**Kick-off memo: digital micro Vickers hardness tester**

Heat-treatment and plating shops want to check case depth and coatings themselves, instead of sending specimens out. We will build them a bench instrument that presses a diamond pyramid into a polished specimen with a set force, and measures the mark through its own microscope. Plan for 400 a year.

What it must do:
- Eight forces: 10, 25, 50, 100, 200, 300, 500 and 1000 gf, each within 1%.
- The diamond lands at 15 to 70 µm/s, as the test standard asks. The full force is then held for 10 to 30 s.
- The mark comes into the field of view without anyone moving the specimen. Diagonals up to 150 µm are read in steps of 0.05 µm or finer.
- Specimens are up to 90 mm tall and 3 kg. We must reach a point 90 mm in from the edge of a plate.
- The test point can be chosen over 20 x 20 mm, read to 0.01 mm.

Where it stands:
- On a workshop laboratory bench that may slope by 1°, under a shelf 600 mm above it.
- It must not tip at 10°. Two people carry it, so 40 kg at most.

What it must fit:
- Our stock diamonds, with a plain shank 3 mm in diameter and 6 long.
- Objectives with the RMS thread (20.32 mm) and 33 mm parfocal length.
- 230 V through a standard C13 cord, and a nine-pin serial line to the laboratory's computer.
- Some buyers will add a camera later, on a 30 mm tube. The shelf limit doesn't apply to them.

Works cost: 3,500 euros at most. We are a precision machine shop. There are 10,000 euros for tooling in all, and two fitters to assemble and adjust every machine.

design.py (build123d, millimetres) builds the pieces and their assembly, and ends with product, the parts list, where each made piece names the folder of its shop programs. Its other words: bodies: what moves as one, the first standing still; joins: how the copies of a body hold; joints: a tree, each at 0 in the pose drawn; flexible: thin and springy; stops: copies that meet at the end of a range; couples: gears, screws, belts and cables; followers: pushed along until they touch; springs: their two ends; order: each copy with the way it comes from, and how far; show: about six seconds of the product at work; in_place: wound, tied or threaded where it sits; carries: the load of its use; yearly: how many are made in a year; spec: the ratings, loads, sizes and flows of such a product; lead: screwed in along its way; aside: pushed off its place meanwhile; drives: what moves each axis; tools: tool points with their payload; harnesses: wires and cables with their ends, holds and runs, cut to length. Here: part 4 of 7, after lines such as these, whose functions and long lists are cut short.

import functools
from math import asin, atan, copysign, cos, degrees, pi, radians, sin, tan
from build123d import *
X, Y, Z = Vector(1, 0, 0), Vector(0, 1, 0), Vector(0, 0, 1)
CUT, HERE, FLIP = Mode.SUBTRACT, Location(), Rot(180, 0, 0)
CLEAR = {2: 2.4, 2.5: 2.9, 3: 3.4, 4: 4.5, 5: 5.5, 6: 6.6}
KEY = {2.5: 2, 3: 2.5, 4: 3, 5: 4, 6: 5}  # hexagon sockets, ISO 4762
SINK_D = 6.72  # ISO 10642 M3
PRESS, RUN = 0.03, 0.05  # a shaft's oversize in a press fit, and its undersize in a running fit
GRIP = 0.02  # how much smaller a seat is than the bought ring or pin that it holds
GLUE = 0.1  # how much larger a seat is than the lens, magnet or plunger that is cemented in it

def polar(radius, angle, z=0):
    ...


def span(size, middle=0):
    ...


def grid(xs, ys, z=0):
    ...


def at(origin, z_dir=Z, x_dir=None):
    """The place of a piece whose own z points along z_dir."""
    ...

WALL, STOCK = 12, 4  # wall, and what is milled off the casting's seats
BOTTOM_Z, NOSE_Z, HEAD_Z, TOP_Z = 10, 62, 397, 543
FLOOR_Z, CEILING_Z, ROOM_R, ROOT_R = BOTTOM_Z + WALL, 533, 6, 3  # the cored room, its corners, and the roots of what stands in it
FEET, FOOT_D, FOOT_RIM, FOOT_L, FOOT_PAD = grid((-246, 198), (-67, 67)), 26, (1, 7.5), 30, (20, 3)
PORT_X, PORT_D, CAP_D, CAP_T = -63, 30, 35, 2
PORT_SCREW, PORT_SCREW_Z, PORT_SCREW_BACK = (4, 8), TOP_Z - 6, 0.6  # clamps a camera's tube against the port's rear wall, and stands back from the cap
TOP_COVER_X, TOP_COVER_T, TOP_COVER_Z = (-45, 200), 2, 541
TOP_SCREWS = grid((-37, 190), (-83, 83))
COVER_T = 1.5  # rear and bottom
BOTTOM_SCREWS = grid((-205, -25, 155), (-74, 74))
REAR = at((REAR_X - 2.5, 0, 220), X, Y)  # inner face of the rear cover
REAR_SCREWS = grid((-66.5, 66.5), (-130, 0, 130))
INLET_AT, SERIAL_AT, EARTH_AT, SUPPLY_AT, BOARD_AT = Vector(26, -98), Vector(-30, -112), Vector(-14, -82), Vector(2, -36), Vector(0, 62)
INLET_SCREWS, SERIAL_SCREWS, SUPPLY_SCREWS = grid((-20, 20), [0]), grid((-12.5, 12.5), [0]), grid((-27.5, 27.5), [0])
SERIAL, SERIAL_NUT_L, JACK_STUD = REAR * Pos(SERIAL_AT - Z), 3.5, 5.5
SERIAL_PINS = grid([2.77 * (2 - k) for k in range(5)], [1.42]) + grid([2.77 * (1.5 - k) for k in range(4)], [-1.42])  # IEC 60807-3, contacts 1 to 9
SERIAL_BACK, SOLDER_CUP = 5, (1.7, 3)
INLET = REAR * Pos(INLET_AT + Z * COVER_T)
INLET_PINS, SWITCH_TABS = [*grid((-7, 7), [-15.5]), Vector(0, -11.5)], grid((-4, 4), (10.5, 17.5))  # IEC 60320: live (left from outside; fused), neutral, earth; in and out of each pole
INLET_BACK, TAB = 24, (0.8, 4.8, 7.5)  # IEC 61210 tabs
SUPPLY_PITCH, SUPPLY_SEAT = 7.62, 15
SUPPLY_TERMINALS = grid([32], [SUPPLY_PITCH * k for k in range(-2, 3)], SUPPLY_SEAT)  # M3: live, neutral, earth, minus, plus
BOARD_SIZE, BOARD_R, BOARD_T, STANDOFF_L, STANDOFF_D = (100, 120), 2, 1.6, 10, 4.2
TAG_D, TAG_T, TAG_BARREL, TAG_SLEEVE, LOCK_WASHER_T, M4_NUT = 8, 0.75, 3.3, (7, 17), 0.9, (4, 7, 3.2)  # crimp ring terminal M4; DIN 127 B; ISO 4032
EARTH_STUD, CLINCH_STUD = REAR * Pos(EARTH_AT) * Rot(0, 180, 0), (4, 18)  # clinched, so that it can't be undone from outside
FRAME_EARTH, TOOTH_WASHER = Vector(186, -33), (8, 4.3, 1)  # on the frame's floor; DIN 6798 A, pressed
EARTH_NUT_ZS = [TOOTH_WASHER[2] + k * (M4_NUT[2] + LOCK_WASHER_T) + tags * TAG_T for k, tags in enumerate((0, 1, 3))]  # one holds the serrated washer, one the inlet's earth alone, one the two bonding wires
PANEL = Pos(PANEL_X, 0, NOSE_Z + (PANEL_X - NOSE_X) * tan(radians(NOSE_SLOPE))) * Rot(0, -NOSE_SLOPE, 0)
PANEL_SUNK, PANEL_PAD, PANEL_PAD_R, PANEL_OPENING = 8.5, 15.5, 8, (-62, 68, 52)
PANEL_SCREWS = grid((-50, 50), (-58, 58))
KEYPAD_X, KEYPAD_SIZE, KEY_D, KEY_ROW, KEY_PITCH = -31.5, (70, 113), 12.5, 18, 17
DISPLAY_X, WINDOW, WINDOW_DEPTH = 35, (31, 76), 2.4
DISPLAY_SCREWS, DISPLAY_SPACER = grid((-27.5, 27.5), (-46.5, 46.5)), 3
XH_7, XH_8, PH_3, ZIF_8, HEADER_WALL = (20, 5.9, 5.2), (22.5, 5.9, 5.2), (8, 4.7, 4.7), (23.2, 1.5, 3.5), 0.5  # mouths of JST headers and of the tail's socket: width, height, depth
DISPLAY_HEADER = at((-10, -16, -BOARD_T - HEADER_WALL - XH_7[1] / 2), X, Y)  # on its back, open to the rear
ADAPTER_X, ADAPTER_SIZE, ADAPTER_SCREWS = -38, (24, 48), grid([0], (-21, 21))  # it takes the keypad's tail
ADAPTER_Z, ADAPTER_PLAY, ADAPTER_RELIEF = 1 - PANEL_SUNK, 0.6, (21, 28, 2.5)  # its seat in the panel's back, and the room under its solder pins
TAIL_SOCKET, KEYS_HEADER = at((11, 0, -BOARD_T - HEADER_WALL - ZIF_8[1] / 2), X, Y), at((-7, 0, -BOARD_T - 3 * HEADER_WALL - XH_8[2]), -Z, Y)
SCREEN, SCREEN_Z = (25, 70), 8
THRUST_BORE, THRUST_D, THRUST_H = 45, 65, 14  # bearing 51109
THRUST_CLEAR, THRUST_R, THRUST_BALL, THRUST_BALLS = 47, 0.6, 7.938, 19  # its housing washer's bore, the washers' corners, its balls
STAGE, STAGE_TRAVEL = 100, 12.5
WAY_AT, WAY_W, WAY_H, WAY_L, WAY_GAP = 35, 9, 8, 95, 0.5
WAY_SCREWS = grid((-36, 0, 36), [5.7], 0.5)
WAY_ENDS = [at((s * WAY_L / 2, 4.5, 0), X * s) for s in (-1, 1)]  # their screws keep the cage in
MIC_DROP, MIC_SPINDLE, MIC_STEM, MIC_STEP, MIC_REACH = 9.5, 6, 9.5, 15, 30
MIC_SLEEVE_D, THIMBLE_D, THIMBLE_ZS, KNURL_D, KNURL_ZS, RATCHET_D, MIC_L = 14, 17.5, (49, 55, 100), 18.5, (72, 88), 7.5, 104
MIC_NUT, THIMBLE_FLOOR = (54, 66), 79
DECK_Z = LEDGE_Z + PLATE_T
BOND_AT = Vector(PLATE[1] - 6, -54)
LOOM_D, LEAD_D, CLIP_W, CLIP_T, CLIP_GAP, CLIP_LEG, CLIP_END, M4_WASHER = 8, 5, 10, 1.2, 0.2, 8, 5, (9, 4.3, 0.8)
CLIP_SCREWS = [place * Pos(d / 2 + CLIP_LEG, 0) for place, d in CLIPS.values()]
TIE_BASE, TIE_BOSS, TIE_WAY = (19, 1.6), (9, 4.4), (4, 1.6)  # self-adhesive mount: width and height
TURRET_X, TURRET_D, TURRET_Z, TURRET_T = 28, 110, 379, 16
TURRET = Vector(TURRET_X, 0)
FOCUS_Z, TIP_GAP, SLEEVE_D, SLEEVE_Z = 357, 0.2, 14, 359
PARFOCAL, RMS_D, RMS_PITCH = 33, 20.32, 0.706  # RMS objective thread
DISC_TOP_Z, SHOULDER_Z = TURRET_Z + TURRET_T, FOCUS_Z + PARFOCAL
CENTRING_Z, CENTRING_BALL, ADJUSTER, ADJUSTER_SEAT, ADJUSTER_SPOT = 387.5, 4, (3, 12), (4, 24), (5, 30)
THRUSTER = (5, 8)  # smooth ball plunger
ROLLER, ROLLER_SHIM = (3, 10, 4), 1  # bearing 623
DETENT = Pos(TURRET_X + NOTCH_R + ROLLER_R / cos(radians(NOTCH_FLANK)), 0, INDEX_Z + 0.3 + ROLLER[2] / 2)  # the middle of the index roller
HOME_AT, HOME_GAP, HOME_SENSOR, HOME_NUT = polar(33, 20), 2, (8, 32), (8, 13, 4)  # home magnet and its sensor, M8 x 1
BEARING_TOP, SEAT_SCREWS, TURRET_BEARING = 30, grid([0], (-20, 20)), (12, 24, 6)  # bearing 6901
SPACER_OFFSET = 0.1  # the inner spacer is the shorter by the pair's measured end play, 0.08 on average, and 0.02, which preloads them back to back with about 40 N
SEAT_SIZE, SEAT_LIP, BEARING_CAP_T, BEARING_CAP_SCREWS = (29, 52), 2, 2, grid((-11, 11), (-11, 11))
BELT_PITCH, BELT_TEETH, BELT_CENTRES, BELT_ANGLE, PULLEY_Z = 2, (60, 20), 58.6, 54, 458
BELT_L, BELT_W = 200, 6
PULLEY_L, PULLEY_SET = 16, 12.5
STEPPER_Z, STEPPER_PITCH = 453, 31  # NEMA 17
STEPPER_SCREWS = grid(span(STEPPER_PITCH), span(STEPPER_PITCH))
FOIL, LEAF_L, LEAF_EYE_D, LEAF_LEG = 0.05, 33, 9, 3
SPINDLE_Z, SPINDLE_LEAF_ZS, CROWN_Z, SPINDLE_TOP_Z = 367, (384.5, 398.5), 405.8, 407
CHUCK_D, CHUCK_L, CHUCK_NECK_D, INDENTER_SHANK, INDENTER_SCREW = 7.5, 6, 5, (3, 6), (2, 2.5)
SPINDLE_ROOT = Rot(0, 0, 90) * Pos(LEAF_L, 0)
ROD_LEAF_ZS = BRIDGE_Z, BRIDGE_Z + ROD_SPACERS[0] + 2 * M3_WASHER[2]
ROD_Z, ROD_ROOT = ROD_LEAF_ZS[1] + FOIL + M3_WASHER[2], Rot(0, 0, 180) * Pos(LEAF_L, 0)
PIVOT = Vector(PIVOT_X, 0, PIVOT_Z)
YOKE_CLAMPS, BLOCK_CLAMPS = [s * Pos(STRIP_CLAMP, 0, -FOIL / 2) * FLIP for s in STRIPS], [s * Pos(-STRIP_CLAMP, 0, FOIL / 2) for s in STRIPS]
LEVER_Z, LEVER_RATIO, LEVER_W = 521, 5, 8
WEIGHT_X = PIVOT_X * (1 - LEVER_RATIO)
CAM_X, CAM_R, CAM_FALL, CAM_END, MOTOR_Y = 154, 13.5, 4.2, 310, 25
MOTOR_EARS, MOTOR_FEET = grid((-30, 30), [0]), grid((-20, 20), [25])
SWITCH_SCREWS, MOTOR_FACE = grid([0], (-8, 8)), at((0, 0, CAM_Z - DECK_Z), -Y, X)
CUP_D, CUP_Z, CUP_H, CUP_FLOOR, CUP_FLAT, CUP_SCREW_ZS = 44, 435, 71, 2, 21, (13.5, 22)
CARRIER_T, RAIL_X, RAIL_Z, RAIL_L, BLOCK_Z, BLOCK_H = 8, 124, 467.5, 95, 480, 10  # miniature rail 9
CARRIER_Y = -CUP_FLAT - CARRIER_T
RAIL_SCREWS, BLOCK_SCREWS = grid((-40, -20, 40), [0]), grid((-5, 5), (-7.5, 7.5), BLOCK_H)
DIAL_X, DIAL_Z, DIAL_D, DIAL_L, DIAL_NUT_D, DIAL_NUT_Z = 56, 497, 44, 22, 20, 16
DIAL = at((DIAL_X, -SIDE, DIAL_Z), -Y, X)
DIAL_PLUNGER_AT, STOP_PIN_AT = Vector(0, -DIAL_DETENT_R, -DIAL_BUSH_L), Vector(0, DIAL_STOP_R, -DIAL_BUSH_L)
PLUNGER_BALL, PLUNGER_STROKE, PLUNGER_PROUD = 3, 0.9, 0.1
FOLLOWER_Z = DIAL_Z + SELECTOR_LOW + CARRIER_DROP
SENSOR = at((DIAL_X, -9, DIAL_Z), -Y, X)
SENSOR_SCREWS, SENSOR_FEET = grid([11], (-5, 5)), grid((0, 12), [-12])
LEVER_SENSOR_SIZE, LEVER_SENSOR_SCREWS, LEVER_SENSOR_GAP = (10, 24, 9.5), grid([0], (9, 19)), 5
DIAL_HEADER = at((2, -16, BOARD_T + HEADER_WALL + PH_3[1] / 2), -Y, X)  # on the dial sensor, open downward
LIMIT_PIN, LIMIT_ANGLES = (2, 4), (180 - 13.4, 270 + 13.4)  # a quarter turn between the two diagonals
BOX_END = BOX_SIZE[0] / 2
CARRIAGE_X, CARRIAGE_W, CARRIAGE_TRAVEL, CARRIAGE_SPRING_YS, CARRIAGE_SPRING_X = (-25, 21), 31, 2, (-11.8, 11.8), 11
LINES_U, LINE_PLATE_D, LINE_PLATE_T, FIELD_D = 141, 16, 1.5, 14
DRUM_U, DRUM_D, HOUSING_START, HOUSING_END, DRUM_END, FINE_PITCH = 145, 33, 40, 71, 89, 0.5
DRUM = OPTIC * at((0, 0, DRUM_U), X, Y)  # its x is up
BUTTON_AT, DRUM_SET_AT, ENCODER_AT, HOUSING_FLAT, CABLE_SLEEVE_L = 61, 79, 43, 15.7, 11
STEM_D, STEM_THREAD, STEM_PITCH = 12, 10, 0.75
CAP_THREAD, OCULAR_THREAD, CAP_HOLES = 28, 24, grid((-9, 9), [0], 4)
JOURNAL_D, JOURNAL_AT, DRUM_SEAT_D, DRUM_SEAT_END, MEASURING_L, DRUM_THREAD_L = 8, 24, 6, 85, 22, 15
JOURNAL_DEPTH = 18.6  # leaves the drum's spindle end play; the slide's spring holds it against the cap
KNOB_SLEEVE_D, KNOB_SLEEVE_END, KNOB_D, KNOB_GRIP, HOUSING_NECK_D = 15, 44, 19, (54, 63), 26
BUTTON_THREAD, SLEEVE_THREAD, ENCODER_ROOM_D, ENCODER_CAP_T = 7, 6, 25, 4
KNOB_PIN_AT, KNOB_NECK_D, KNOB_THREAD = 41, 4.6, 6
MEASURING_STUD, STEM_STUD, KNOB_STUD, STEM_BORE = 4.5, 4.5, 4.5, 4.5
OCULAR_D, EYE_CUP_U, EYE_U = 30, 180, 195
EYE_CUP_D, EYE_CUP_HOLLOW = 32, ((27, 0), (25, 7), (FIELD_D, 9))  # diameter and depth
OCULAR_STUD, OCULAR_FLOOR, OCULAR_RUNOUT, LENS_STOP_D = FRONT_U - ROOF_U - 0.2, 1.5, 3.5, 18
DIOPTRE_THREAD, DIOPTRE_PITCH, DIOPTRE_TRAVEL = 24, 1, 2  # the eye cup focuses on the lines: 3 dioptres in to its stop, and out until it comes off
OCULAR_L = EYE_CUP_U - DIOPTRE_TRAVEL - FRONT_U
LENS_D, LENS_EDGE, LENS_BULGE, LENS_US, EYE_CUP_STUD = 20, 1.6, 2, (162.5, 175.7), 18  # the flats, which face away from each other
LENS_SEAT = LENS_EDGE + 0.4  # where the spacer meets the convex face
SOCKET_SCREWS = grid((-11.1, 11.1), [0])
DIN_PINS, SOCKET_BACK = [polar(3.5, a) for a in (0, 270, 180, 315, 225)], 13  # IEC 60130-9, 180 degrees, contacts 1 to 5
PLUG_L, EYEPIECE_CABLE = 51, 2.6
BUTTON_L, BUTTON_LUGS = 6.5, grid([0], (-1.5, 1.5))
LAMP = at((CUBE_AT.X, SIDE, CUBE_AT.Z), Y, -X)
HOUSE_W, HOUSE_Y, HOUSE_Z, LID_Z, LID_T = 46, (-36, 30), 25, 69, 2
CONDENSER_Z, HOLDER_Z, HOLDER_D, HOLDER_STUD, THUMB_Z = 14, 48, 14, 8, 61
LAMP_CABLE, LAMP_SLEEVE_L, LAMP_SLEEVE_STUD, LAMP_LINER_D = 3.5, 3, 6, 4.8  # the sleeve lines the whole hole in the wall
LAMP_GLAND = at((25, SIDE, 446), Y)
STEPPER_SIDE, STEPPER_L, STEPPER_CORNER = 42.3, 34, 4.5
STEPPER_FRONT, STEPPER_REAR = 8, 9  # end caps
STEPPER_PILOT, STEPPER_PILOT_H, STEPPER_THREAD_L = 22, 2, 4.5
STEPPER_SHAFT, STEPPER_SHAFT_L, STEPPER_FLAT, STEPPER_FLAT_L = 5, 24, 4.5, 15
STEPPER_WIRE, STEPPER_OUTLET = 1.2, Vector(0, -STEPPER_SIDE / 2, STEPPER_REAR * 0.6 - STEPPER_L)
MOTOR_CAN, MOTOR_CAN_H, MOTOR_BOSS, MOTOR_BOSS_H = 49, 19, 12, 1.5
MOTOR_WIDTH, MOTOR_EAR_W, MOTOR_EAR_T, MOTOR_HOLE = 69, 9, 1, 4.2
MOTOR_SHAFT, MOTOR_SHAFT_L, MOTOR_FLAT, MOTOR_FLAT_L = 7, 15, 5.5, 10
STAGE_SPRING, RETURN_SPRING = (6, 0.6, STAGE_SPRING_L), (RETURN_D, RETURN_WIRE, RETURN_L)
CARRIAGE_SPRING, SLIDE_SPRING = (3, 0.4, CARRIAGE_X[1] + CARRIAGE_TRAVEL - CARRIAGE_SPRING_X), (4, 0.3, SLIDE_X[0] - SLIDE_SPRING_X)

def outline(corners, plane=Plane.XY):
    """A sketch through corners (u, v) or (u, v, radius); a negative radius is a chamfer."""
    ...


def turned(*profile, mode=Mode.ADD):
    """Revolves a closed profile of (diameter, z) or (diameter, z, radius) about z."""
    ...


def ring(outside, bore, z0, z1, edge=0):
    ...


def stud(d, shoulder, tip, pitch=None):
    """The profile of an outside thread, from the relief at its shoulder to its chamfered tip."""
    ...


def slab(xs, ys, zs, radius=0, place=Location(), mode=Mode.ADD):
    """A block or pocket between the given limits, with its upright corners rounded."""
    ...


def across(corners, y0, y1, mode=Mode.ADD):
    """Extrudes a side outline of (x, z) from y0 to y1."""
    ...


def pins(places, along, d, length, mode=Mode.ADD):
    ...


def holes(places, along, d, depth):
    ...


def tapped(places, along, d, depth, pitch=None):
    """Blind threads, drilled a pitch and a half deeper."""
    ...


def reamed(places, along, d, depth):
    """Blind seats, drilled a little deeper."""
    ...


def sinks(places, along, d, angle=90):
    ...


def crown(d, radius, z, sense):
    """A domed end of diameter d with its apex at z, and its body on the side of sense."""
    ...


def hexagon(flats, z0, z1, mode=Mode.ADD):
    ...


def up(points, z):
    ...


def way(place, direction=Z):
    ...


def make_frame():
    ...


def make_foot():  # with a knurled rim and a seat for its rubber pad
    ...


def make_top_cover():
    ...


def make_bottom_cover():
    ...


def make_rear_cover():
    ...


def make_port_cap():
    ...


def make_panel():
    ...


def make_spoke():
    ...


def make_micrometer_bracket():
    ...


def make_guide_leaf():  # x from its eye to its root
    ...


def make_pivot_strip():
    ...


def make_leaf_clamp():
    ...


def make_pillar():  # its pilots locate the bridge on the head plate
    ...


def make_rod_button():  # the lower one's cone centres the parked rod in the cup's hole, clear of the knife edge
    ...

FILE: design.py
def make_encoder_housing():  # z from the optical axis
    stem, neck, seat, core = CARRIAGE_X[1], BOX_END + CARRIAGE_TRAVEL + 0.5, HOUSING_END - ENCODER_CAP_T, CAP_THREAD - 1.08 * FINE_PITCH
    with BuildPart() as housing:
        turned((STEM_BORE, stem - STEM_STUD), *stud(STEM_THREAD, stem, stem - STEM_STUD, STEM_PITCH)[::-1], (STEM_D - RUN, stem), (STEM_D - RUN, neck), (HOUSING_NECK_D, neck, -0.3),
               (HOUSING_NECK_D, HOUSING_START), (DRUM_D, HOUSING_START, -0.5), (DRUM_D, HOUSING_END, -0.3), (CAP_THREAD, HOUSING_END), (CAP_THREAD, seat + 1), (core, seat + 1), (core, seat),
               (ENCODER_ROOM_D, seat), (ENCODER_ROOM_D, ENCODER_AT), (STEM_BORE, ENCODER_AT))
        reamed([Z * ENCODER_AT], -Z, JOURNAL_D, JOURNAL_DEPTH)
        for side, d in ((X, BUTTON_THREAD), (-X, SLEEVE_THREAD)):  # read button above, cable below
            holes([Z * BUTTON_AT], side, d, DRUM_D)
            holes([Z * BUTTON_AT + side * HOUSING_FLAT], side, d + 4.5, 2)
    return housing.part


def make_encoder_cap():
    with BuildPart() as cap:
        turned((DRUM_SEAT_D, 0), (CAP_THREAD - 1, 0), (CAP_THREAD - 1, 1), (CAP_THREAD, 1.5), (CAP_THREAD, ENCODER_CAP_T, -0.4), (DRUM_SEAT_D, ENCODER_CAP_T))
        holes(CAP_HOLES, -Z, 2.5, 2)  # for a pin spanner
    return cap.part


def make_drum_spindle():
    start, shoulder = JOURNAL_AT + RUN, HOUSING_END - ENCODER_CAP_T
    with BuildPart() as spindle:
        turned((0, start), (JOURNAL_D - RUN, start, -0.6), (JOURNAL_D - RUN, shoulder), (DRUM_SEAT_D - 0.4, shoulder), (DRUM_SEAT_D - 0.4, shoulder + 0.9), (DRUM_SEAT_D - RUN, shoulder + 0.9),
               (DRUM_SEAT_D - RUN, DRUM_SEAT_END, -0.3), (0, DRUM_SEAT_END))
        tapped([Z * start], Z, 4, DRUM_THREAD_L, FINE_PITCH)
        sinks([Z * DRUM_SEAT_END], -Z, 2.5, 60)
        slab((-4, -2.5), span(6), (DRUM_SET_AT - 3, DRUM_SEAT_END), mode=CUT)
    return spindle.part


def make_drum():
    start = HOUSING_END + 0.3
    with BuildPart() as drum:
        turned((0, start), (DRUM_D, start, -0.8), (DRUM_D, DRUM_END, -1), (0, DRUM_END))
        reamed([Z * start], Z, DRUM_SEAT_D, DRUM_SEAT_END - start)
        holes([Z * DRUM_SET_AT], -X, 3, DRUM_D)
    return drum.part


def make_knob_sleeve():
    tip = BOX_END - KNOB_STUD
    with BuildPart() as sleeve:
        turned((KNOB_THREAD, KNOB_SLEEVE_END), (KNOB_SLEEVE_D, KNOB_SLEEVE_END, -0.5), (KNOB_SLEEVE_D, BOX_END), *stud(STEM_THREAD, BOX_END, tip, STEM_PITCH), (KNOB_THREAD, tip))
        holes([Z * KNOB_PIN_AT], -X, LIMIT_PIN[0] - GRIP, 8)
    return sleeve.part


def make_zero_knob():  # its thread ends against the sleeve's pin
    tip, neck, shoulder = -CARRIAGE_X[0], KNOB_PIN_AT - LIMIT_PIN[0] / 2 - CARRIAGE_TRAVEL, KNOB_SLEEVE_END + CARRIAGE_TRAVEL
    with BuildPart() as knob:
        turned((0, tip), (KNOB_THREAD, tip, -0.75), (KNOB_THREAD, neck), (KNOB_NECK_D, neck), (KNOB_NECK_D, shoulder), (KNOB_SLEEVE_D - 1, shoulder, -0.3), (KNOB_SLEEVE_D - 1, KNOB_GRIP[0]),
               (KNOB_D, KNOB_GRIP[0], -0.5), (KNOB_D, KNOB_GRIP[1], -0.5), (0, KNOB_GRIP[1]))
    return knob.part


def make_ocular_barrel():
    core = DIOPTRE_THREAD - 1.08 * DIOPTRE_PITCH
    with BuildPart() as barrel:
        turned((LENS_D, -OCULAR_STUD), *stud(OCULAR_THREAD, 0, -OCULAR_STUD, FINE_PITCH)[::-1], (EYE_CUP_D, 0), (EYE_CUP_D, 3), (OCULAR_D, 4), (OCULAR_D, OCULAR_L, -0.3),
               (DIOPTRE_THREAD, OCULAR_L), (DIOPTRE_THREAD, OCULAR_RUNOUT), (core, OCULAR_RUNOUT), (core, OCULAR_FLOOR), (LENS_D, OCULAR_FLOOR))
    return barrel.part


def make_eye_cup():  # its stem carries two f 50 lenses, a Ramsden ocular of about 10x
    end, tip, floor = [u - EYE_CUP_U for u in (EYE_U, LENS_US[0] - 1.5, LENS_US[1])]
    with BuildPart() as cup:
        turned((FIELD_D, floor + 4), (LENS_D + GLUE, floor), (LENS_D + GLUE, tip), (DIOPTRE_THREAD - 1.5 * DIOPTRE_PITCH, tip), *stud(DIOPTRE_THREAD, 0, -EYE_CUP_STUD, DIOPTRE_PITCH)[::-1],
               (EYE_CUP_D, 0, -0.5), (EYE_CUP_D, end, 1), *[(d, end - depth) for d, depth in EYE_CUP_HOLLOW])
    return cup.part


def make_lens_spacer():
    with BuildPart() as spacer:
        ring(LENS_D, LENS_STOP_D, 0, LENS_US[1] - LENS_US[0] - 2 * LENS_SEAT)
    return spacer.part


def make_spring(outside, wire, length):
    with BuildPart() as spring:
        ring(outside, outside - 2 * wire, 0, length)
    return spring.part


def make_stage_spring():
    return make_spring(*STAGE_SPRING)


def make_return_spring():
    return make_spring(*RETURN_SPRING)


def make_carriage_spring():
    return make_spring(*CARRIAGE_SPRING)


def make_slide_spring():
    return make_spring(*SLIDE_SPRING)


# Bought parts

def shank(d, length):
    return (0, -length), (0.76 * d, -length), (d, 0.12 * d - length)


def make_cap_screw(d, length):  # ISO 4762
    head = {2.5: 4.5, 3: 5.5, 4: 7, 5: 8.5}[d]
    with BuildPart() as screw:
        turned(*shank(d, length), (d, 0), (head, 0), (head, 0.9 * d), (0.9 * head, d), (0, d))
        hexagon(KEY[d], 0.45 * d, d, CUT)
    return screw.part


def make_pan_screw(d, length):  # ISO 7045
    head, high = {2.5: (5, 2.1), 3: (5.6, 2.4), 4: (8, 3.1)}[d]
    with BuildPart() as screw:
        turned(*shank(d, length), (d, 0), (head, 0), (head, high, 0.55 * high), (0, high))
        for turn in (0, 90):
            slab(span(0.55 * head), span(0.2 * d), (0.4 * high, high), place=Rot(0, 0, turn), mode=CUT)
    return screw.part


def make_button_screw(d, length):  # ISO 7380
    with BuildPart() as screw:
        turned(*shank(d, length), (d, 0), (1.9 * d, 0), (1.9 * d, 0.1 * d), (1.5 * d, 0.42 * d, 0.7 * d), (0.78 * d, 0.55 * d), (0, 0.55 * d))
        hexagon(0.625 * d, 0.2 * d, 0.55 * d, CUT)
    return screw.part


def make_sunk_screw(d, length):  # ISO 10642
    with BuildPart() as screw:
        turned(*shank(d, length), (d, -0.62 * d), (2.24 * d, 0), (0, 0))
        hexagon(2 * d / 3, -0.5 * d, 0, CUT)
    return screw.part


def make_set_screw(d, length):  # ISO 4026
    with BuildPart() as screw:
        turned(*shank(d, length), (d, 0), (0, 0))
        hexagon(d / 2, -0.5 * d, 0, CUT)
    return screw.part


def make_threaded_rod(d, length):
    with BuildPart() as rod:
        turned((0, -length), (d, -length, -0.12 * d), (d, 0, -0.12 * d), (0, 0))
    return rod.part


def make_dog_screw(d, length):  # ISO 4028
    with BuildPart() as screw:
        turned((0, -length), (0.625 * d, -length), (0.625 * d, d / 2 - length), (d, 0.7 * d - length), (d, 0), (0, 0))
        hexagon(d / 2, -0.5 * d, 0, CUT)
    return screw.part


def make_adjuster():  # a set screw with a ball end; z from its tip
    d, length = ADJUSTER
    with BuildPart() as screw:
        crown(0.75 * d, CENTRING_BALL / 2, 0, 1)
        turned((0, 1), (0.75 * d, 1), (d, 1.5), (d, length), (0, length))
        hexagon(d / 2, length - d / 2, length, CUT)
    return screw.part


def make_o_ring(bore, cord):
    with BuildPart() as o_ring:
        Torus((bore + cord) / 2, cord / 2)
    return o_ring.part


def make_clinch_stud(d, length):
    with BuildPart() as screw:
        turned((0, 0), (d, 0), (d, length, -0.12 * d), (0, length))
    return screw.part


def make_thumb_screw(d, length, head):
    with BuildPart() as screw:
        turned(*shank(d, length), (d, 0), (0.6 * head, 0), (0.6 * head, 3), (head, 3), (head, 7.5), (head - 1, 8), (0, 8))
    return screw.part


def make_nut(d, flats, high):
    with BuildPart() as nut:
        hexagon(flats, 0, high)
        Hole(d / 2)
    return nut.part


def make_sleeve(outside, bore, length):  # shims, washers, spacers, standoffs
    with BuildPart() as sleeve:
        ring(outside, bore, 0, length)
    return sleeve.part


def make_pin(d, length):  # ISO 2338
    with BuildPart() as pin:
        pins([(0, 0, 0)], Z, d, length)
        chamfer(pin.edges().filter_by(GeomType.CIRCLE), d / 10)
    return pin.part


def make_disc(d, thick):  # magnets, line plates
    with BuildPart() as disc:
        pins([(0, 0, 0)], Z, d, thick)
    return disc.part


def make_foot_pad():
    d, high = FOOT_PAD
    with BuildPart() as rubber:
        turned((0, 0), (d, 0), (d, -high, 2), (0, -high))
    return rubber.part


def make_inner_ring(bore, outside, width):
    return make_sleeve(bore + 0.32 * (outside - bore), bore, width)


def make_outer_ring(bore, outside, width):
    parting = bore + 0.32 * (outside - bore) + 0.06
    rim = outside - 0.3 * (outside - bore)
    with BuildPart() as outer:
        turned((parting, 0.3), (rim, 0.3), (rim, 0), (outside, 0, -0.15), (outside, width, -0.15), (rim, width), (rim, width - 0.3), (parting, width - 0.3))
    return outer.part


def thrust_washer(bore, outside):
    with BuildPart() as washer:
        Cylinder(outside / 2, (THRUST_H - 0.55 * THRUST_BALL) / 2, align=(Align.CENTER, Align.CENTER, Align.MIN))
        Cylinder(bore / 2, THRUST_H, mode=CUT)
        fillet(washer.edges().filter_by(GeomType.CIRCLE).group_by(Axis.Z)[0], THRUST_R)
        with Locations((0, 0, THRUST_H / 2 + 0.02 * THRUST_BALL - 0.02)):
            Torus((THRUST_BORE + THRUST_D) / 4, 0.52 * THRUST_BALL, mode=CUT)  # the groove that the balls run in
    return washer.part


def make_thrust_ball_bearing_housing_washer():
    return thrust_washer(THRUST_CLEAR, THRUST_D)


def make_thrust_ball_bearing_balls():
    with BuildPart() as balls:
        Cylinder((THRUST_BORE + THRUST_D) / 4 + 0.58 * THRUST_BALL, 0.35 * THRUST_BALL)  # the cage
        Cylinder((THRUST_BORE + THRUST_D) / 4 - 0.58 * THRUST_BALL, THRUST_H, mode=CUT)
        with PolarLocations((THRUST_BORE + THRUST_D) / 4, THRUST_BALLS):
            Sphere(THRUST_BALL / 2)
    return Pos(0, 0, THRUST_H / 2) * balls.part


def make_thrust_ball_bearing_shaft_washer():
    return Location((0, 0, THRUST_H), (180, 0, 0)) * thrust_washer(THRUST_BORE, THRUST_D - 0.2)


def make_way_rail(hole):  # one rail of a ball way, with plain or tapped holes; the balls run on x
    with BuildPart() as rail:
        section = [(0.3, -WAY_H / 2), (WAY_W, -WAY_H / 2), (WAY_W, WAY_H / 2), (0.3, WAY_H / 2), (0.3, 2.55), (2.85, 0), (0.3, -2.55)]
        extrude(outline(section, Plane.YZ), WAY_L / 2, both=True)
        for end in WAY_ENDS:
            holes([end.position], -way(end), 3, 5.5)
        holes(WAY_SCREWS, Z, 4.8, WAY_H)
        holes(WAY_SCREWS, -Z, hole, WAY_H)
    return rail.part


def make_way_cage():
    with BuildPart() as cage:
        Box(66, 0.4, 6.5)
        with GridLocations(10, 0, 7, 1):
            Sphere(2, rotation=(90, 0, 0))
    return cage.part


def make_micrometer_sleeve():  # a datum line, millimetres on one side and half millimetres on the other
    zero, bore = THIMBLE_ZS[0] - STAGE_TRAVEL, MIC_SPINDLE + 0.06
    with BuildPart() as sleeve:
        turned((bore, MIC_STEP), (MIC_STEM, MIC_STEP), (MIC_STEM, MIC_REACH), (MIC_SLEEVE_D, MIC_REACH), (MIC_SLEEVE_D, MIC_NUT[1]), (MIC_SPINDLE, MIC_NUT[1]), (MIC_SPINDLE, MIC_NUT[0]),
               (bore, MIC_NUT[0]))
        with Locations(*[(1.6 * (-1) ** k, MIC_SLEEVE_D / 2, zero + k * FINE_PITCH) for k in range(round(2 * STAGE_TRAVEL / FINE_PITCH) + 1)]):
            Box(2.4, 0.8, 0.15, mode=CUT)
        with Locations((0, MIC_SLEEVE_D / 2, THIMBLE_ZS[0])):
            Box(0.15, 0.4, 2 * STAGE_TRAVEL, mode=CUT)
    return sleeve.part


def make_micrometer_thimble():  # fifty ticks of 0.01
    (edge, cone, end), (near, far), bore = THIMBLE_ZS, KNURL_ZS, MIC_SLEEVE_D + 0.2
    with BuildPart() as thimble:
        turned((0, 0), (MIC_SPINDLE, 0), (MIC_SPINDLE, THIMBLE_FLOOR), (bore, THIMBLE_FLOOR), (bore, edge), (bore + 1, edge), (THIMBLE_D, cone), (THIMBLE_D, near), (KNURL_D, near), (KNURL_D, far),
               (THIMBLE_D, far), (THIMBLE_D, end - 2), (RATCHET_D + 4, end), (RATCHET_D, end), (RATCHET_D, MIC_L, 1), (0, MIC_L))
        with Locations((0, 0, edge + 1.3)), PolarLocations(bore / 2 + 0.75, 50):
            Box(0.3, 0.15, 3, rotation=(0, 11, 0), mode=CUT)
        with Locations((0, 0, (near + far) / 2)), PolarLocations(KNURL_D / 2, 36):
            Box(0.5, 0.5, far - near, rotation=(0, 0, 45), mode=CUT)
        slab(span(0.8), span(RATCHET_D), (MIC_L - 1, MIC_L), mode=CUT)
    return thimble.part


def stepper_body(top, tall):
    """A length of the turret motor's body."""
    with BuildPart() as block:
        with Locations((0, 0, top - tall / 2)):
            Box(STEPPER_SIDE, STEPPER_SIDE, tall)
        chamfer(block.edges().filter_by(Axis.Z), STEPPER_CORNER)
    return block.part

def make_stepper_nema_caps():
    with BuildPart() as caps:
        add(stepper_body(0, STEPPER_FRONT))
        with Locations((0, 0, STEPPER_PILOT_H / 2)):
            Cylinder(STEPPER_PILOT / 2, STEPPER_PILOT_H)
        with Locations((0, 0, STEPPER_PILOT_H)):
            Hole(STEPPER_SHAFT / 2 + 0.1, STEPPER_PILOT_H + STEPPER_FRONT - 1)
            CounterBoreHole(STEPPER_SHAFT / 2 + 0.1, STEPPER_SHAFT * 0.9, 0.6, STEPPER_PILOT_H + 1)  # shallow recess in front of the bearing
        holes(STEPPER_SCREWS, -Z, 3, STEPPER_THREAD_L)
        add(stepper_body(STEPPER_REAR - STEPPER_L, STEPPER_REAR))
        with Locations(STEPPER_OUTLET):
            Box(4 * STEPPER_WIRE + 1.5, 4, STEPPER_WIRE + 1.5, mode=CUT)  # where the leads come out
        holes(up(STEPPER_SCREWS, -STEPPER_L), Z, (STEPPER_SIDE - STEPPER_PITCH) / 2, 1.2)  # the case screws' heads lie in these
    return caps.part


def make_stepper_nema_stator():
    return stepper_body(-STEPPER_FRONT, STEPPER_L - STEPPER_FRONT - STEPPER_REAR)


def make_stepper_nema_shaft():
    low = 1.2 - STEPPER_FRONT
    with BuildPart() as shaft:
        with Locations((0, 0, (STEPPER_SHAFT_L + low) / 2)):
            Cylinder(STEPPER_SHAFT / 2, STEPPER_SHAFT_L - low)
        chamfer(shaft.edges().group_by(Axis.Z)[-1], 0.06 * STEPPER_SHAFT)
        if STEPPER_FLAT < STEPPER_SHAFT:
            with Locations((0, STEPPER_FLAT - STEPPER_SHAFT / 2, STEPPER_SHAFT_L - STEPPER_FLAT_L / 2)):
                Box(STEPPER_SHAFT, STEPPER_SHAFT, STEPPER_FLAT_L, align=(Align.CENTER, Align.MIN, Align.CENTER), mode=CUT)
    return shaft.part


def pulley_radius(teeth):
    return teeth * BELT_PITCH / pi / 2 - 0.25


def make_pulley(teeth, bore, hub):  # GT2
    with BuildPart() as pulley:
        with BuildSketch():
            Circle(pulley_radius(teeth))
            with PolarLocations(pulley_radius(teeth) - 0.15, teeth):
                Circle(0.6, mode=CUT)
        extrude(amount=9)
        pins([(0, 0, 0), Z * 8], Z, 2 * pulley_radius(teeth) + 3.3, 1)
        pins([Z * 9], Z, hub, PULLEY_L - 9)
        Hole(bore / 2)
        holes([Z * PULLEY_SET], X, 3, hub)
    return pulley.part


def belt_line(more):
    """The way round both pulleys, so far outside their rims, from the back of the large one."""
    large, small = [pulley_radius(teeth) + more for teeth in BELT_TEETH]
    wrap = 90 - degrees(asin((large - small) / BELT_CENTRES))
    with BuildLine() as line:
        leaving = CenterArc((0, 0), large, 180, 180 - wrap)
        Line(leaving @ 1, X * BELT_CENTRES + polar(small, -wrap))
        front = CenterArc((BELT_CENTRES, 0), small, -wrap, 2 * wrap)
        Line(front @ 1, polar(large, wrap))
        CenterArc((0, 0), large, wrap, 180 - wrap)
    return line.wire()


def make_belt():  # GT2
    back, cords, land, roots = map(belt_line, (0.65, 0.25, 0, -0.15))
    first = cords.param_at_point(cords.vertices().sort_by(Axis.X)[0])
    teeth = [(first + k * BELT_PITCH / BELT_L) % 1 for k in range(BELT_L // BELT_PITCH)]
    with BuildPart() as belt:
        extrude(Face(back, [land]), BELT_W, dir=Z)
        pins([roots.closest_points(cords @ t)[0] for t in teeth], Z, 1.1, BELT_W)
    return belt.part


def make_plunger_body():
    with BuildPart() as body:
        turned((0, -12), (4.2, -12), (5, -11.6), (5, -0.4), (4.2, 0), (2.92, 0), (2.92, -0.18), (3.1, -0.18), (3.1, -7.4), (0, -7.4))
        slab(span(6), span(0.8), (-12, -11.1), mode=CUT)
    return body.part


def make_plunger_ball():
    with BuildPart() as ball, Locations((0, 0, PLUNGER_STROKE - PLUNGER_BALL / 2)):
        Sphere(PLUNGER_BALL / 2)
    return ball.part


def make_thruster_ball():  # z from its tip
    with BuildPart() as ball, Locations((0, 0, -CENTRING_BALL / 2)):
        Sphere(CENTRING_BALL / 2)
    return ball.part


def make_thruster_body():
    (d, length), bore = THRUSTER, CENTRING_BALL + 0.06
    with BuildPart() as body:
        turned((0, -length), (d, -length, -0.3), (d, 0, -0.2), (3.75, 0), (3.75, -0.15), (bore, -0.15), (bore, 1 - length), (0, 1 - length))
    return body.part


def make_indenter():  # 136 degree diamond pyramid in a steel mount with a plain shank
    length = SPINDLE_Z - FOCUS_Z - TIP_GAP
    point = 0.5 / tan(radians(136 / 2))
    with BuildPart() as indenter:
        turned((0, point - length), (1.6, point - length), (5, 3 - length), (5, -3), (7.5, -3), (7.5, 0), (INDENTER_SHANK[0], 0), (*INDENTER_SHANK, -0.3), (0, INDENTER_SHANK[1]))
        with Locations((0, 0, point - length)):
            Wedge(1, point, 1, 0.5, 0.5, 0.5, 0.5, rotation=(-90, 0, 0), align=(Align.CENTER, Align.MIN, Align.CENTER))
    return indenter.part


def make_objective(working_distance):
    tip = working_distance - PARFOCAL
    with BuildPart() as objective:
        turned((0, tip + 0.3), (4, tip + 0.3), (4, tip), (10, tip), (13, tip + 2), (18, tip + 2.5), (20, tip + 4), (20, -9), (22, -8), (22, 0), (RMS_D, 0), (RMS_D, 4.5), (12, 4.5), (12, -10), (0, -10))
    return objective.part


def make_synchronous_motor_motor():
    with BuildPart() as motor:
        Cylinder(MOTOR_CAN / 2, MOTOR_CAN_H, align=(Align.CENTER, Align.CENTER, Align.MAX))
        fillet(motor.edges().group_by(Axis.Z)[0], 1.5)
        with BuildSketch(Plane.XY.offset(-MOTOR_EAR_T)):
            SlotOverall(MOTOR_WIDTH, MOTOR_EAR_W)
        extrude(amount=MOTOR_EAR_T)
        Cylinder(MOTOR_BOSS / 2, MOTOR_BOSS_H, align=(Align.CENTER, Align.CENTER, Align.MIN))
        with PolarLocations(MOTOR_CAN / 2 - 4, 4, start_angle=45):
            Cylinder(1.8, 0.4, align=(Align.CENTER, Align.CENTER, Align.MAX), mode=CUT)  # sunk rivets of the gear posts
        with Locations(*MOTOR_EARS):
            Cylinder(MOTOR_HOLE / 2, 4 * MOTOR_EAR_T, mode=CUT)
        Cylinder(MOTOR_SHAFT / 2 + 0.05, 16, mode=CUT)  # the shaft's bearing
    return motor.part


def make_synchronous_motor_outlet():
    with BuildPart() as outlet:
        with Locations((0, -MOTOR_CAN / 2 - 4, -MOTOR_CAN_H + 2)):
            Box(14, 10, 10, align=(Align.CENTER, Align.MIN, Align.MIN))
        fillet(outlet.edges().filter_by(Axis.Z), 1)
        with Locations((0, 0, -MOTOR_CAN_H / 2)):
            Cylinder(MOTOR_CAN / 2, MOTOR_CAN_H, mode=CUT)  # hugs the can
    return outlet.part


def make_synchronous_motor_shaft():
    with BuildPart() as shaft:
        with Locations((0, 0, MOTOR_SHAFT_L)):
            Cylinder(MOTOR_SHAFT / 2, MOTOR_SHAFT_L + 7.5, align=(Align.CENTER, Align.CENTER, Align.MAX))
            chamfer(shaft.edges().group_by(Axis.Z)[-1], 0.5)
            with Locations((0, MOTOR_FLAT - MOTOR_SHAFT / 2, 0)):
                Box(MOTOR_SHAFT, MOTOR_SHAFT, MOTOR_FLAT_L, align=(Align.CENTER, Align.MIN, Align.MAX), mode=CUT)
    return shaft.part


def make_cam_switch():
    with BuildPart() as switch:
        slab(span(7), span(23), (0, 2), 2)
        slab((-11, 3.5), span(6), (0, 8))
        slab((-11, -4), span(6), (2.5, 5.5), mode=CUT)
        holes(SWITCH_SCREWS, Z, 3.2, 2)
    return switch.part


def make_carrier_rail():
    with BuildPart() as rail:
        slab(span(RAIL_L), span(9), (0, 6.5))
        holes(grid([-RAIL_L / 2], (-4.6, 4.6), 4.5), X, 1.8, RAIL_L)
        with Locations((0, 0, 6.5)), GridLocations(20, 0, 5, 1):
            CounterBoreHole(1.75, 3, 3.5)
    return rail.part


def make_carrier_block():
    with BuildPart() as block:
        slab(span(29), span(20), (2, BLOCK_H))
        slab(span(29), span(9.2), (2, 6.7), mode=CUT)
        pins(grid([-10], (-4.6, 4.6), 4.5), X, 1.74, 20)
        holes(BLOCK_SCREWS, -Z, 3, 3)
    return block.part


def make_lever_sensor():  # y from its windows
    wide, long, thick = LEVER_SENSOR_SIZE
    with BuildPart() as sensor:
        slab(span(wide), (0, long), (0, thick), 0.5)
        holes(grid((-2, 2), [0], thick / 2), Y, 3, 0.5)
        holes(LEVER_SENSOR_SCREWS, Z, 3.2, thick)
    return sensor.part


def shroud(place, mouth):
    """A header on a unit's board; z points out of its mouth."""
    wide, high, deep = mouth
    slab(span(wide + 2 * HEADER_WALL), span(high + 2 * HEADER_WALL), (-deep - 3 * HEADER_WALL, 0), place=place)
    slab(span(wide), span(high), (-deep, 0), place=place, mode=CUT)


def make_dial_sensor():
    with BuildPart() as sensor:
        slab((-5, 15), (DIAL_HEADER.position.Y, 9), (0, BOARD_T), 1)
        slab(span(5), span(4), (BOARD_T, 2 * BOARD_T))
        shroud(DIAL_HEADER, PH_3)
        holes(SENSOR_SCREWS, Z, 3.2, BOARD_T)
    return sensor.part


def make_glass(length, width, thick):  # mirrors and the splitter cube
    with BuildPart() as glass:
        slab(span(length), span(width), (0, thick))
    return glass.part


def make_lens(bulge):
    with BuildPart() as lens:
        with BuildSketch(Plane.XZ):
            with BuildLine():
                Polyline((0, LENS_EDGE + bulge), (0, 0), (LENS_D / 2, 0), (LENS_D / 2, LENS_EDGE))
                TangentArc((0, LENS_EDGE + bulge), (LENS_D / 2, LENS_EDGE), tangent=(1, 0))
            make_face()
        revolve(axis=Axis.Z)
    return lens.part


def make_lamp():
    with BuildPart() as lamp:
        turned((0, 0), (HOLDER_D, 0), (HOLDER_D, 1.6), (8, 1.6), (8, 4), (5.6, 4), (5.6, 7, 2.7), (0, 7))
    return lamp.part


def make_lamp_sleeve():
    with BuildPart() as sleeve:
        turned((0, -WALL), (LAMP_LINER_D, -WALL), (LAMP_LINER_D, -LAMP_SLEEVE_STUD), (SLEEVE_THREAD, -LAMP_SLEEVE_STUD), (SLEEVE_THREAD, 0), (7, 0), (7, LAMP_SLEEVE_L, 1), (0, LAMP_SLEEVE_L))
        hexagon(8, 0, 1.8)
        holes([Z * LAMP_SLEEVE_L], -Z, LAMP_CABLE, LAMP_SLEEVE_L + WALL)
    return sleeve.part


def make_read_button():
    with BuildPart() as button:
        turned((0, -BUTTON_L), (7, -BUTTON_L), (7, 0), (11, 0), (11, 3, 0.8), (6, 3), (6, 6, 1.5), (0, 6))
        with Locations(*up(BUTTON_LUGS, -BUTTON_L - 1)):
            Box(1.6, 0.4, 2)  # solder lugs
    return button.part


def make_cable_sleeve():
    with BuildPart() as sleeve:
        turned((EYEPIECE_CABLE, -3), (6, -3), (6, 0), (8, 0), (8, 3), (6, 3), (4.5, CABLE_SLEEVE_L), (EYEPIECE_CABLE, CABLE_SLEEVE_L))
    return sleeve.part


def make_eyepiece_socket():
    with BuildPart() as socket:
        with BuildSketch():
            Circle(9.5)
            SlotOverall(28.5, 7)
        extrude(amount=1)
        pins([(0, 0, 0)], -Z, 15, SOCKET_BACK)
        pins(up(DIN_PINS, -SOCKET_BACK), -Z, *SOLDER_CUP)
        holes([Z], -Z, 13.2, 10)
        holes(SOCKET_SCREWS, Z, CLEAR[2.5], 1)
    return socket.part


def make_eyepiece_plug():
    with BuildPart() as plug:
        turned((0, -8), (13.2, -8), (13.2, 1), (16.5, 1), (16.5, 4), (18, 4), (18, 9), (16.5, 9), (16.5, 32, 2), (11, 33), (9, PLUG_L, 1), (0, PLUG_L))
        for z in range(36, 50, 3):
            turned((8, z), (12, z), (12, z + 1), (8, z + 1), mode=CUT)
    return plug.part


def make_keypad():
    with BuildPart() as keypad:
        slab(span(KEYPAD_SIZE[0]), span(KEYPAD_SIZE[1]), (0, 0.6), 1)
        with Locations(*grid((0, KEY_ROW), [(k - 2.5) * KEY_PITCH for k in range(6)], 0.6), (-KEY_ROW, 0, 0.6)):
            Cone(KEY_D / 2, KEY_D / 2 - 0.7, 0.8, align=(Align.CENTER, Align.CENTER, Align.MIN))
    return keypad.part


def make_display():
    with BuildPart() as display:
        slab(span(60), span(98), (-BOARD_T, 0))
        slab(span(40), span(97), (0, SCREEN_Z + 1))
        slab(*map(span, SCREEN), (SCREEN_Z, SCREEN_Z + 1), mode=CUT)
        shroud(DISPLAY_HEADER, XH_7)
        holes(DISPLAY_SCREWS, -Z, CLEAR[2.5], BOARD_T)
    return display.part


def make_keypad_adapter():
    with BuildPart() as adapter:
        slab(*map(span, ADAPTER_SIZE), (-BOARD_T, 0), BOARD_R)
        shroud(TAIL_SOCKET, ZIF_8)
        shroud(KEYS_HEADER, XH_8)
        holes(ADAPTER_SCREWS, -Z, CLEAR[2.5], BOARD_T)
    return adapter.part


def make_mains_inlet():
    with BuildPart() as inlet:
        extrude(outline([(-15.5, -25.75, 2), (15.5, -25.75, 2), (25.5, 0, 5), (15.5, 25.75, 2), (-15.5, 25.75, 2), (-25.5, 0, 5)]), 3)
        slab(span(27.1), span(47.1), (-INLET_BACK, 0), 2.3)
        mouth = [(-12.3, -21.8), (12.3, -21.8), (12.3, -10.2), (7.3, -5.2), (-7.3, -5.2), (-12.3, -10.2)]
        extrude(outline(mouth, Plane.XY.offset(-13.5)), 16.5, mode=CUT)
        with Locations(*up(INLET_PINS, -6)):
            Box(2, 4, 15)  # pins
        with Locations(*up(INLET_PINS + SWITCH_TABS, -INLET_BACK - TAB[2] / 2)):
            Box(*TAB)
        slab(span(23), span(7, 0.3), (3, 3.8))  # fuse drawer
        across([(-8.8, 3), (8.8, 3), (8.8, 6.5), (0, 4), (-8.8, 3.8)], 7.7, 20.3)  # rocker
        holes(INLET_SCREWS, Z, CLEAR[3], 3)
        sinks(up(INLET_SCREWS, 3), -Z, SINK_D)
    return inlet.part


def make_serial_socket():
    with BuildPart() as socket:
        slab(span(30.8), span(12.5), (0, 1), 1)
        slab(span(19), span(10.5), (-SERIAL_BACK, 0), 2)
        pins(up(SERIAL_PINS, -SERIAL_BACK), -Z, *SOLDER_CUP)
        extrude(outline([(-7.3, -4, 2), (7.3, -4, 2), (8.7, 4, 2), (-8.7, 4, 2)]), 7)
        holes(up(SERIAL_PINS, 7), -Z, 1.1, 5)
        pins(SERIAL_SCREWS, -Z, 5, SERIAL_NUT_L)
        holes(up(SERIAL_SCREWS, 1), -Z, 3, SERIAL_NUT_L + 1)
    return socket.part


def make_jack_screw():
    with BuildPart() as screw:
        turned(*shank(3, JACK_STUD), (3, 0), (0, 0))
        hexagon(4.5, 0, 4.5)
        holes([Z * 4.5], -Z, 3, 3.5)
    return screw.part


def make_power_supply():
    with BuildPart() as supply:
        slab((-39, 25), span(51), (0, 28))
        slab((25, 39), span(51), (0, 1.5))
        slab((25, 37), span(39.6), (0, SUPPLY_SEAT))
        with Locations((31, 0, 11.5)), GridLocations(0, SUPPLY_PITCH, 1, 6):
            Box(12, 1.5, 23)
        pins(SUPPLY_TERMINALS, Z, 5.3, 2.5)
        with Locations((-7, 0, 28)), GridLocations(8, 8, 6, 4):
            Cylinder(2.5, 2, mode=CUT)
        holes(SUPPLY_SCREWS, Z, 3, 3)
    return supply.part


def make_earth_tag():
    barrel = Vector(TAG_SLEEVE[0] - 0.8, 0, TAG_BARREL / 2)
    with BuildPart() as tag:
        pins([(0, 0, 0)], Z, TAG_D, TAG_T)
        slab((0, TAG_SLEEVE[0] - 0.2), span(2.8), (0, TAG_T))
        pins([barrel], X, TAG_BARREL, 4.8)
        holes([barrel], X, TAG_BARREL - 2 * TAG_T - 0.1, 4.8)
        holes([(0, 0, 0)], Z, 4.3, TAG_T)
    return tag.part


def make_tag_sleeve():
    start, length = Vector(TAG_SLEEVE[0], 0, TAG_BARREL / 2), TAG_SLEEVE[1] - TAG_SLEEVE[0]
    with BuildPart() as sleeve:
        pins([start], X, TAG_BARREL + 1, length)
        holes([start], X, TAG_BARREL + 0.06, length)
    return sleeve.part


def make_lock_washer():  # DIN 127 B M4, pressed flat
    with BuildPart() as washer:
        ring(7.6, 4.6, 0, LOCK_WASHER_T)
        slab((0, 4), span(0.3), span(4), place=Rot(30, 0, 0), mode=CUT)
    return washer.part


def make_p_clip(d):
    loop, bend, leg, axis, screw = (d + CLIP_T) / 2, 1 + CLIP_T / 2, 1.5 * CLIP_T + CLIP_GAP, d / 2 + CLIP_T, d / 2 + CLIP_LEG
    fall = degrees(asin((axis - leg - bend) / (loop + bend)))
    knee = polar(loop + bend, fall).X
    with BuildPart() as clip:
        with BuildLine(Plane.XZ) as band:
            Line((screw + CLIP_END, CLIP_T / 2), (0, CLIP_T / 2))
            CenterArc((0, axis), loop, -90, -270 - fall)
            CenterArc((knee, leg + bend), bend, 180 - fall, 90 + fall)
            Line((knee, leg), (screw + CLIP_END, leg))
        with BuildSketch(Plane((screw + CLIP_END, 0, CLIP_T / 2), Y, -X)):
            Rectangle(CLIP_W, CLIP_T)
        sweep(path=band.line)
        holes([X * screw], Z, 4.4, axis)
        fillet(clip.edges().filter_by(Axis.Z).group_by(Axis.X)[-1], 0.4 * CLIP_W)
    return clip.part


def make_tie_mount():
    (base, floor), (boss, top) = TIE_BASE, TIE_BOSS
    with BuildPart() as mount:
        slab(span(base), span(base), (0, floor), 2)
        slab(span(boss), span(boss), (floor, top), 1)
        for turn in (0, 90):
            slab(span(base), span(TIE_WAY[0]), (floor, floor + TIE_WAY[1]), place=Rot(0, 0, turn), mode=CUT)
    return mount.part


def seats(place, points, z=0, flip=False):
    """Places for screws at the points of a pattern; flip turns their heads to -z."""
    place = place if isinstance(place, Location) else Pos(place)
    return [place * Pos(Vector(p) + Z * z) * (FLIP if flip else Location()) for p in points]


def radial(place, radius, angle, z):
    return place * at(polar(radius, angle, z), polar(1, angle))


DIAL_DETENT = DIAL * at(DIAL_PLUNGER_AT, -Z)
ROLLERS = [at((CAM_X, LEVER_W / 2, LEVER_Z), Y), at((DIAL_X, CARRIER_Y, FOLLOWER_Z), -Y), DETENT * Pos(0, 0, ROLLER[2] / 2 + ROLLER_SHIM) * FLIP]
LEAF_ROOTS = [Pos(0, 0, z) * root * side for root, zs in ((SPINDLE_ROOT, SPINDLE_LEAF_ZS), (ROD_ROOT, ROD_LEAF_ZS)) for z, side in zip(zs, (FLIP, HERE))]  # z points off the seat
LEAVES = [root * Pos(-LEAF_L, 0) for root in LEAF_ROOTS]
LEAF_CLAMPS = [*[root * Pos(0, 0, FOIL) for root in LEAF_ROOTS], *[Pos(PIVOT) * clamp for clamp in YOKE_CLAMPS + BLOCK_CLAMPS]]
LEAF_WASHERS = [*[leaf * Pos(0, 0, FOIL) for leaf in LEAVES], *[LEAVES[k] * FLIP for k in (0, 2, 3, 1)]]
OUTER_RINGS = [Pos(TURRET_X, 0, DECK_Z + SEAT_LIP), Pos(TURRET_X, 0, DECK_Z + BEARING_TOP - TURRET_BEARING[2])]
INNER_RINGS = [p * Pos(0, 0, s * SPACER_OFFSET / 2) for p, s in zip(OUTER_RINGS, (1, -1))]
CUP = Pos(WEIGHT_X, 0, CUP_Z)
DISPLAY, ADAPTER = PANEL * Pos(DISPLAY_X, 0, -PANEL_SUNK - DISPLAY_SPACER), PANEL * Pos(ADAPTER_X, 0, ADAPTER_Z)
SUPPLY = REAR * Pos(SUPPLY_AT) * FLIP
BOARD = REAR * Pos(BOARD_AT - Z * (STANDOFF_L - COVER_T)) * Rot(0, 180, 0)
MOTOR_BRACKET, SENSOR_BRACKET = Pos(CAM_X, MOTOR_Y, DECK_Z), Pos(DIAL_X, SENSOR.position.Y, DECK_Z)
HOME = Pos(TURRET + HOME_AT + Z * (DISC_TOP_Z + HOME_GAP))
BUTTON, CABLE_SLEEVE = [DRUM * at(side * HOUSING_FLAT + Z * BUTTON_AT, side, Y) for side in (X, -X)]
LAMP_SLEEVES = [LAMP_GLAND, LAMP * Pos(0, 0, LID_Z + HOLDER_STUD)]
CLIP_WASHERS = [screw * Pos(0, 0, 2 * CLIP_T + CLIP_GAP) for screw in CLIP_SCREWS]
BOND = Pos(BOND_AT + Z * DECK_Z)
TAGS = [*[EARTH_STUD * Pos(0, 0, EARTH_NUT_ZS[under] + M4_NUT[2] + k * TAG_T) * Rot(0, 0, a) for under, k, a in ((0, 0, 245), (1, 0, 145), (1, 1, 340))], BOND,
        *[Pos(FRAME_EARTH + Z * (FLOOR_Z + TOOTH_WASHER[2] + k * TAG_T)) * Rot(0, 0, a) for k, a in enumerate((90, 270))]]

if __name__ == "__main__":
    foot, spoke, pillar, mic_bracket, rod_button = make_foot(), make_spoke(), make_pillar(), make_micrometer_bracket(), make_rod_button()
    stage_spring, return_spring, carriage_spring = make_stage_spring(), make_return_spring(), make_carriage_spring()
    guide_leaf, pivot_strip, leaf_clamp = make_guide_leaf(), make_pivot_strip(), make_leaf_clamp()
    way_rail, way_cage, mic_sleeve, mic_thimble = make_way_rail(CLEAR[2.5]), make_way_cage(), make_micrometer_sleeve(), make_micrometer_thimble()
    cap, pan, sunk, grub, nut, sleeve = map(functools.cache, (make_cap_screw, make_pan_screw, make_sunk_screw, make_set_screw, make_nut, make_sleeve))
    assembly = Compound(children=[
        Location() * make_frame(),  # Frame-1
        *[Pos(p) * foot for p in FEET],  # Foot
        *[Pos(p + Z * FOOT_PAD[1]) * make_foot_pad() for p in FEET],  # Foot pad
        Pos(0, 0, TOP_COVER_Z) * make_top_cover(),  # Top cover-1
        *[p * make_button_screw(4, 10) for p in seats(HERE, TOP_SCREWS, TOP_COVER_Z + TOP_COVER_T)],  # Top screw
        Pos(PORT_X, 0, TOP_Z) * make_port_cap(),  # Port cap-1
        radial(Pos(PORT_X, 0), PORT_D / 2 + PORT_SCREW_BACK + PORT_SCREW[1], 180, PORT_SCREW_Z) * grub(*PORT_SCREW),  # Port screw-1
        Pos(0, 0, BOTTOM_Z - COVER_T) * make_bottom_cover(),  # Bottom cover-1
        REAR * make_rear_cover(),  # Rear cover-1
        *[p * pan(4, 8) for p in seats(HERE, BOTTOM_SCREWS, BOTTOM_Z - COVER_T, True) + seats(REAR, REAR_SCREWS, COVER_T)],  # Cover screw

        PANEL * make_panel(),  # Panel-1
        *[p * sunk(3, 12) for p in seats(PANEL, PANEL_SCREWS, -PANEL_PAD, True)],  # Panel screw
        PANEL * Pos(KEYPAD_X, 0) * make_keypad(),  # Keypad-1
        DISPLAY * make_display(),  # Display-1
        DISPLAY * Pos(0, 0, SCREEN_Z) * make_glass(*SCREEN, 0.7),  # Display glass-1
        *[p * sleeve(5, 2.7, DISPLAY_SPACER) for p in seats(DISPLAY, DISPLAY_SCREWS)],  # Display spacer
        *[p * pan(2.5, 10) for p in seats(DISPLAY, DISPLAY_SCREWS, -BOARD_T, True)],  # Display screw
        ADAPTER * make_keypad_adapter(),  # Keypad adapter-1

        *[p * pan(2.5, 6) for p in seats(ADAPTER, ADAPTER_SCREWS, -BOARD_T, True)],  # Adapter screw

        INLET * make_mains_inlet(),  # Mains inlet-1
        *[p * sunk(3, 8) for p in seats(REAR * Pos(INLET_AT), INLET_SCREWS, COVER_T + 3)],  # Inlet screw
        *[p * nut(3, 5.5, 2.4) for p in seats(REAR * Pos(INLET_AT), INLET_SCREWS, 0, True)],  # Inlet nut
        SERIAL * make_serial_socket(),  # Serial socket-1
        *[p * make_jack_screw() for p in seats(REAR * Pos(SERIAL_AT), SERIAL_SCREWS, COVER_T)],  # Jack screw
        EARTH_STUD * Pos(0, 0, -COVER_T) * make_clinch_stud(*CLINCH_STUD),  # Earth stud-1
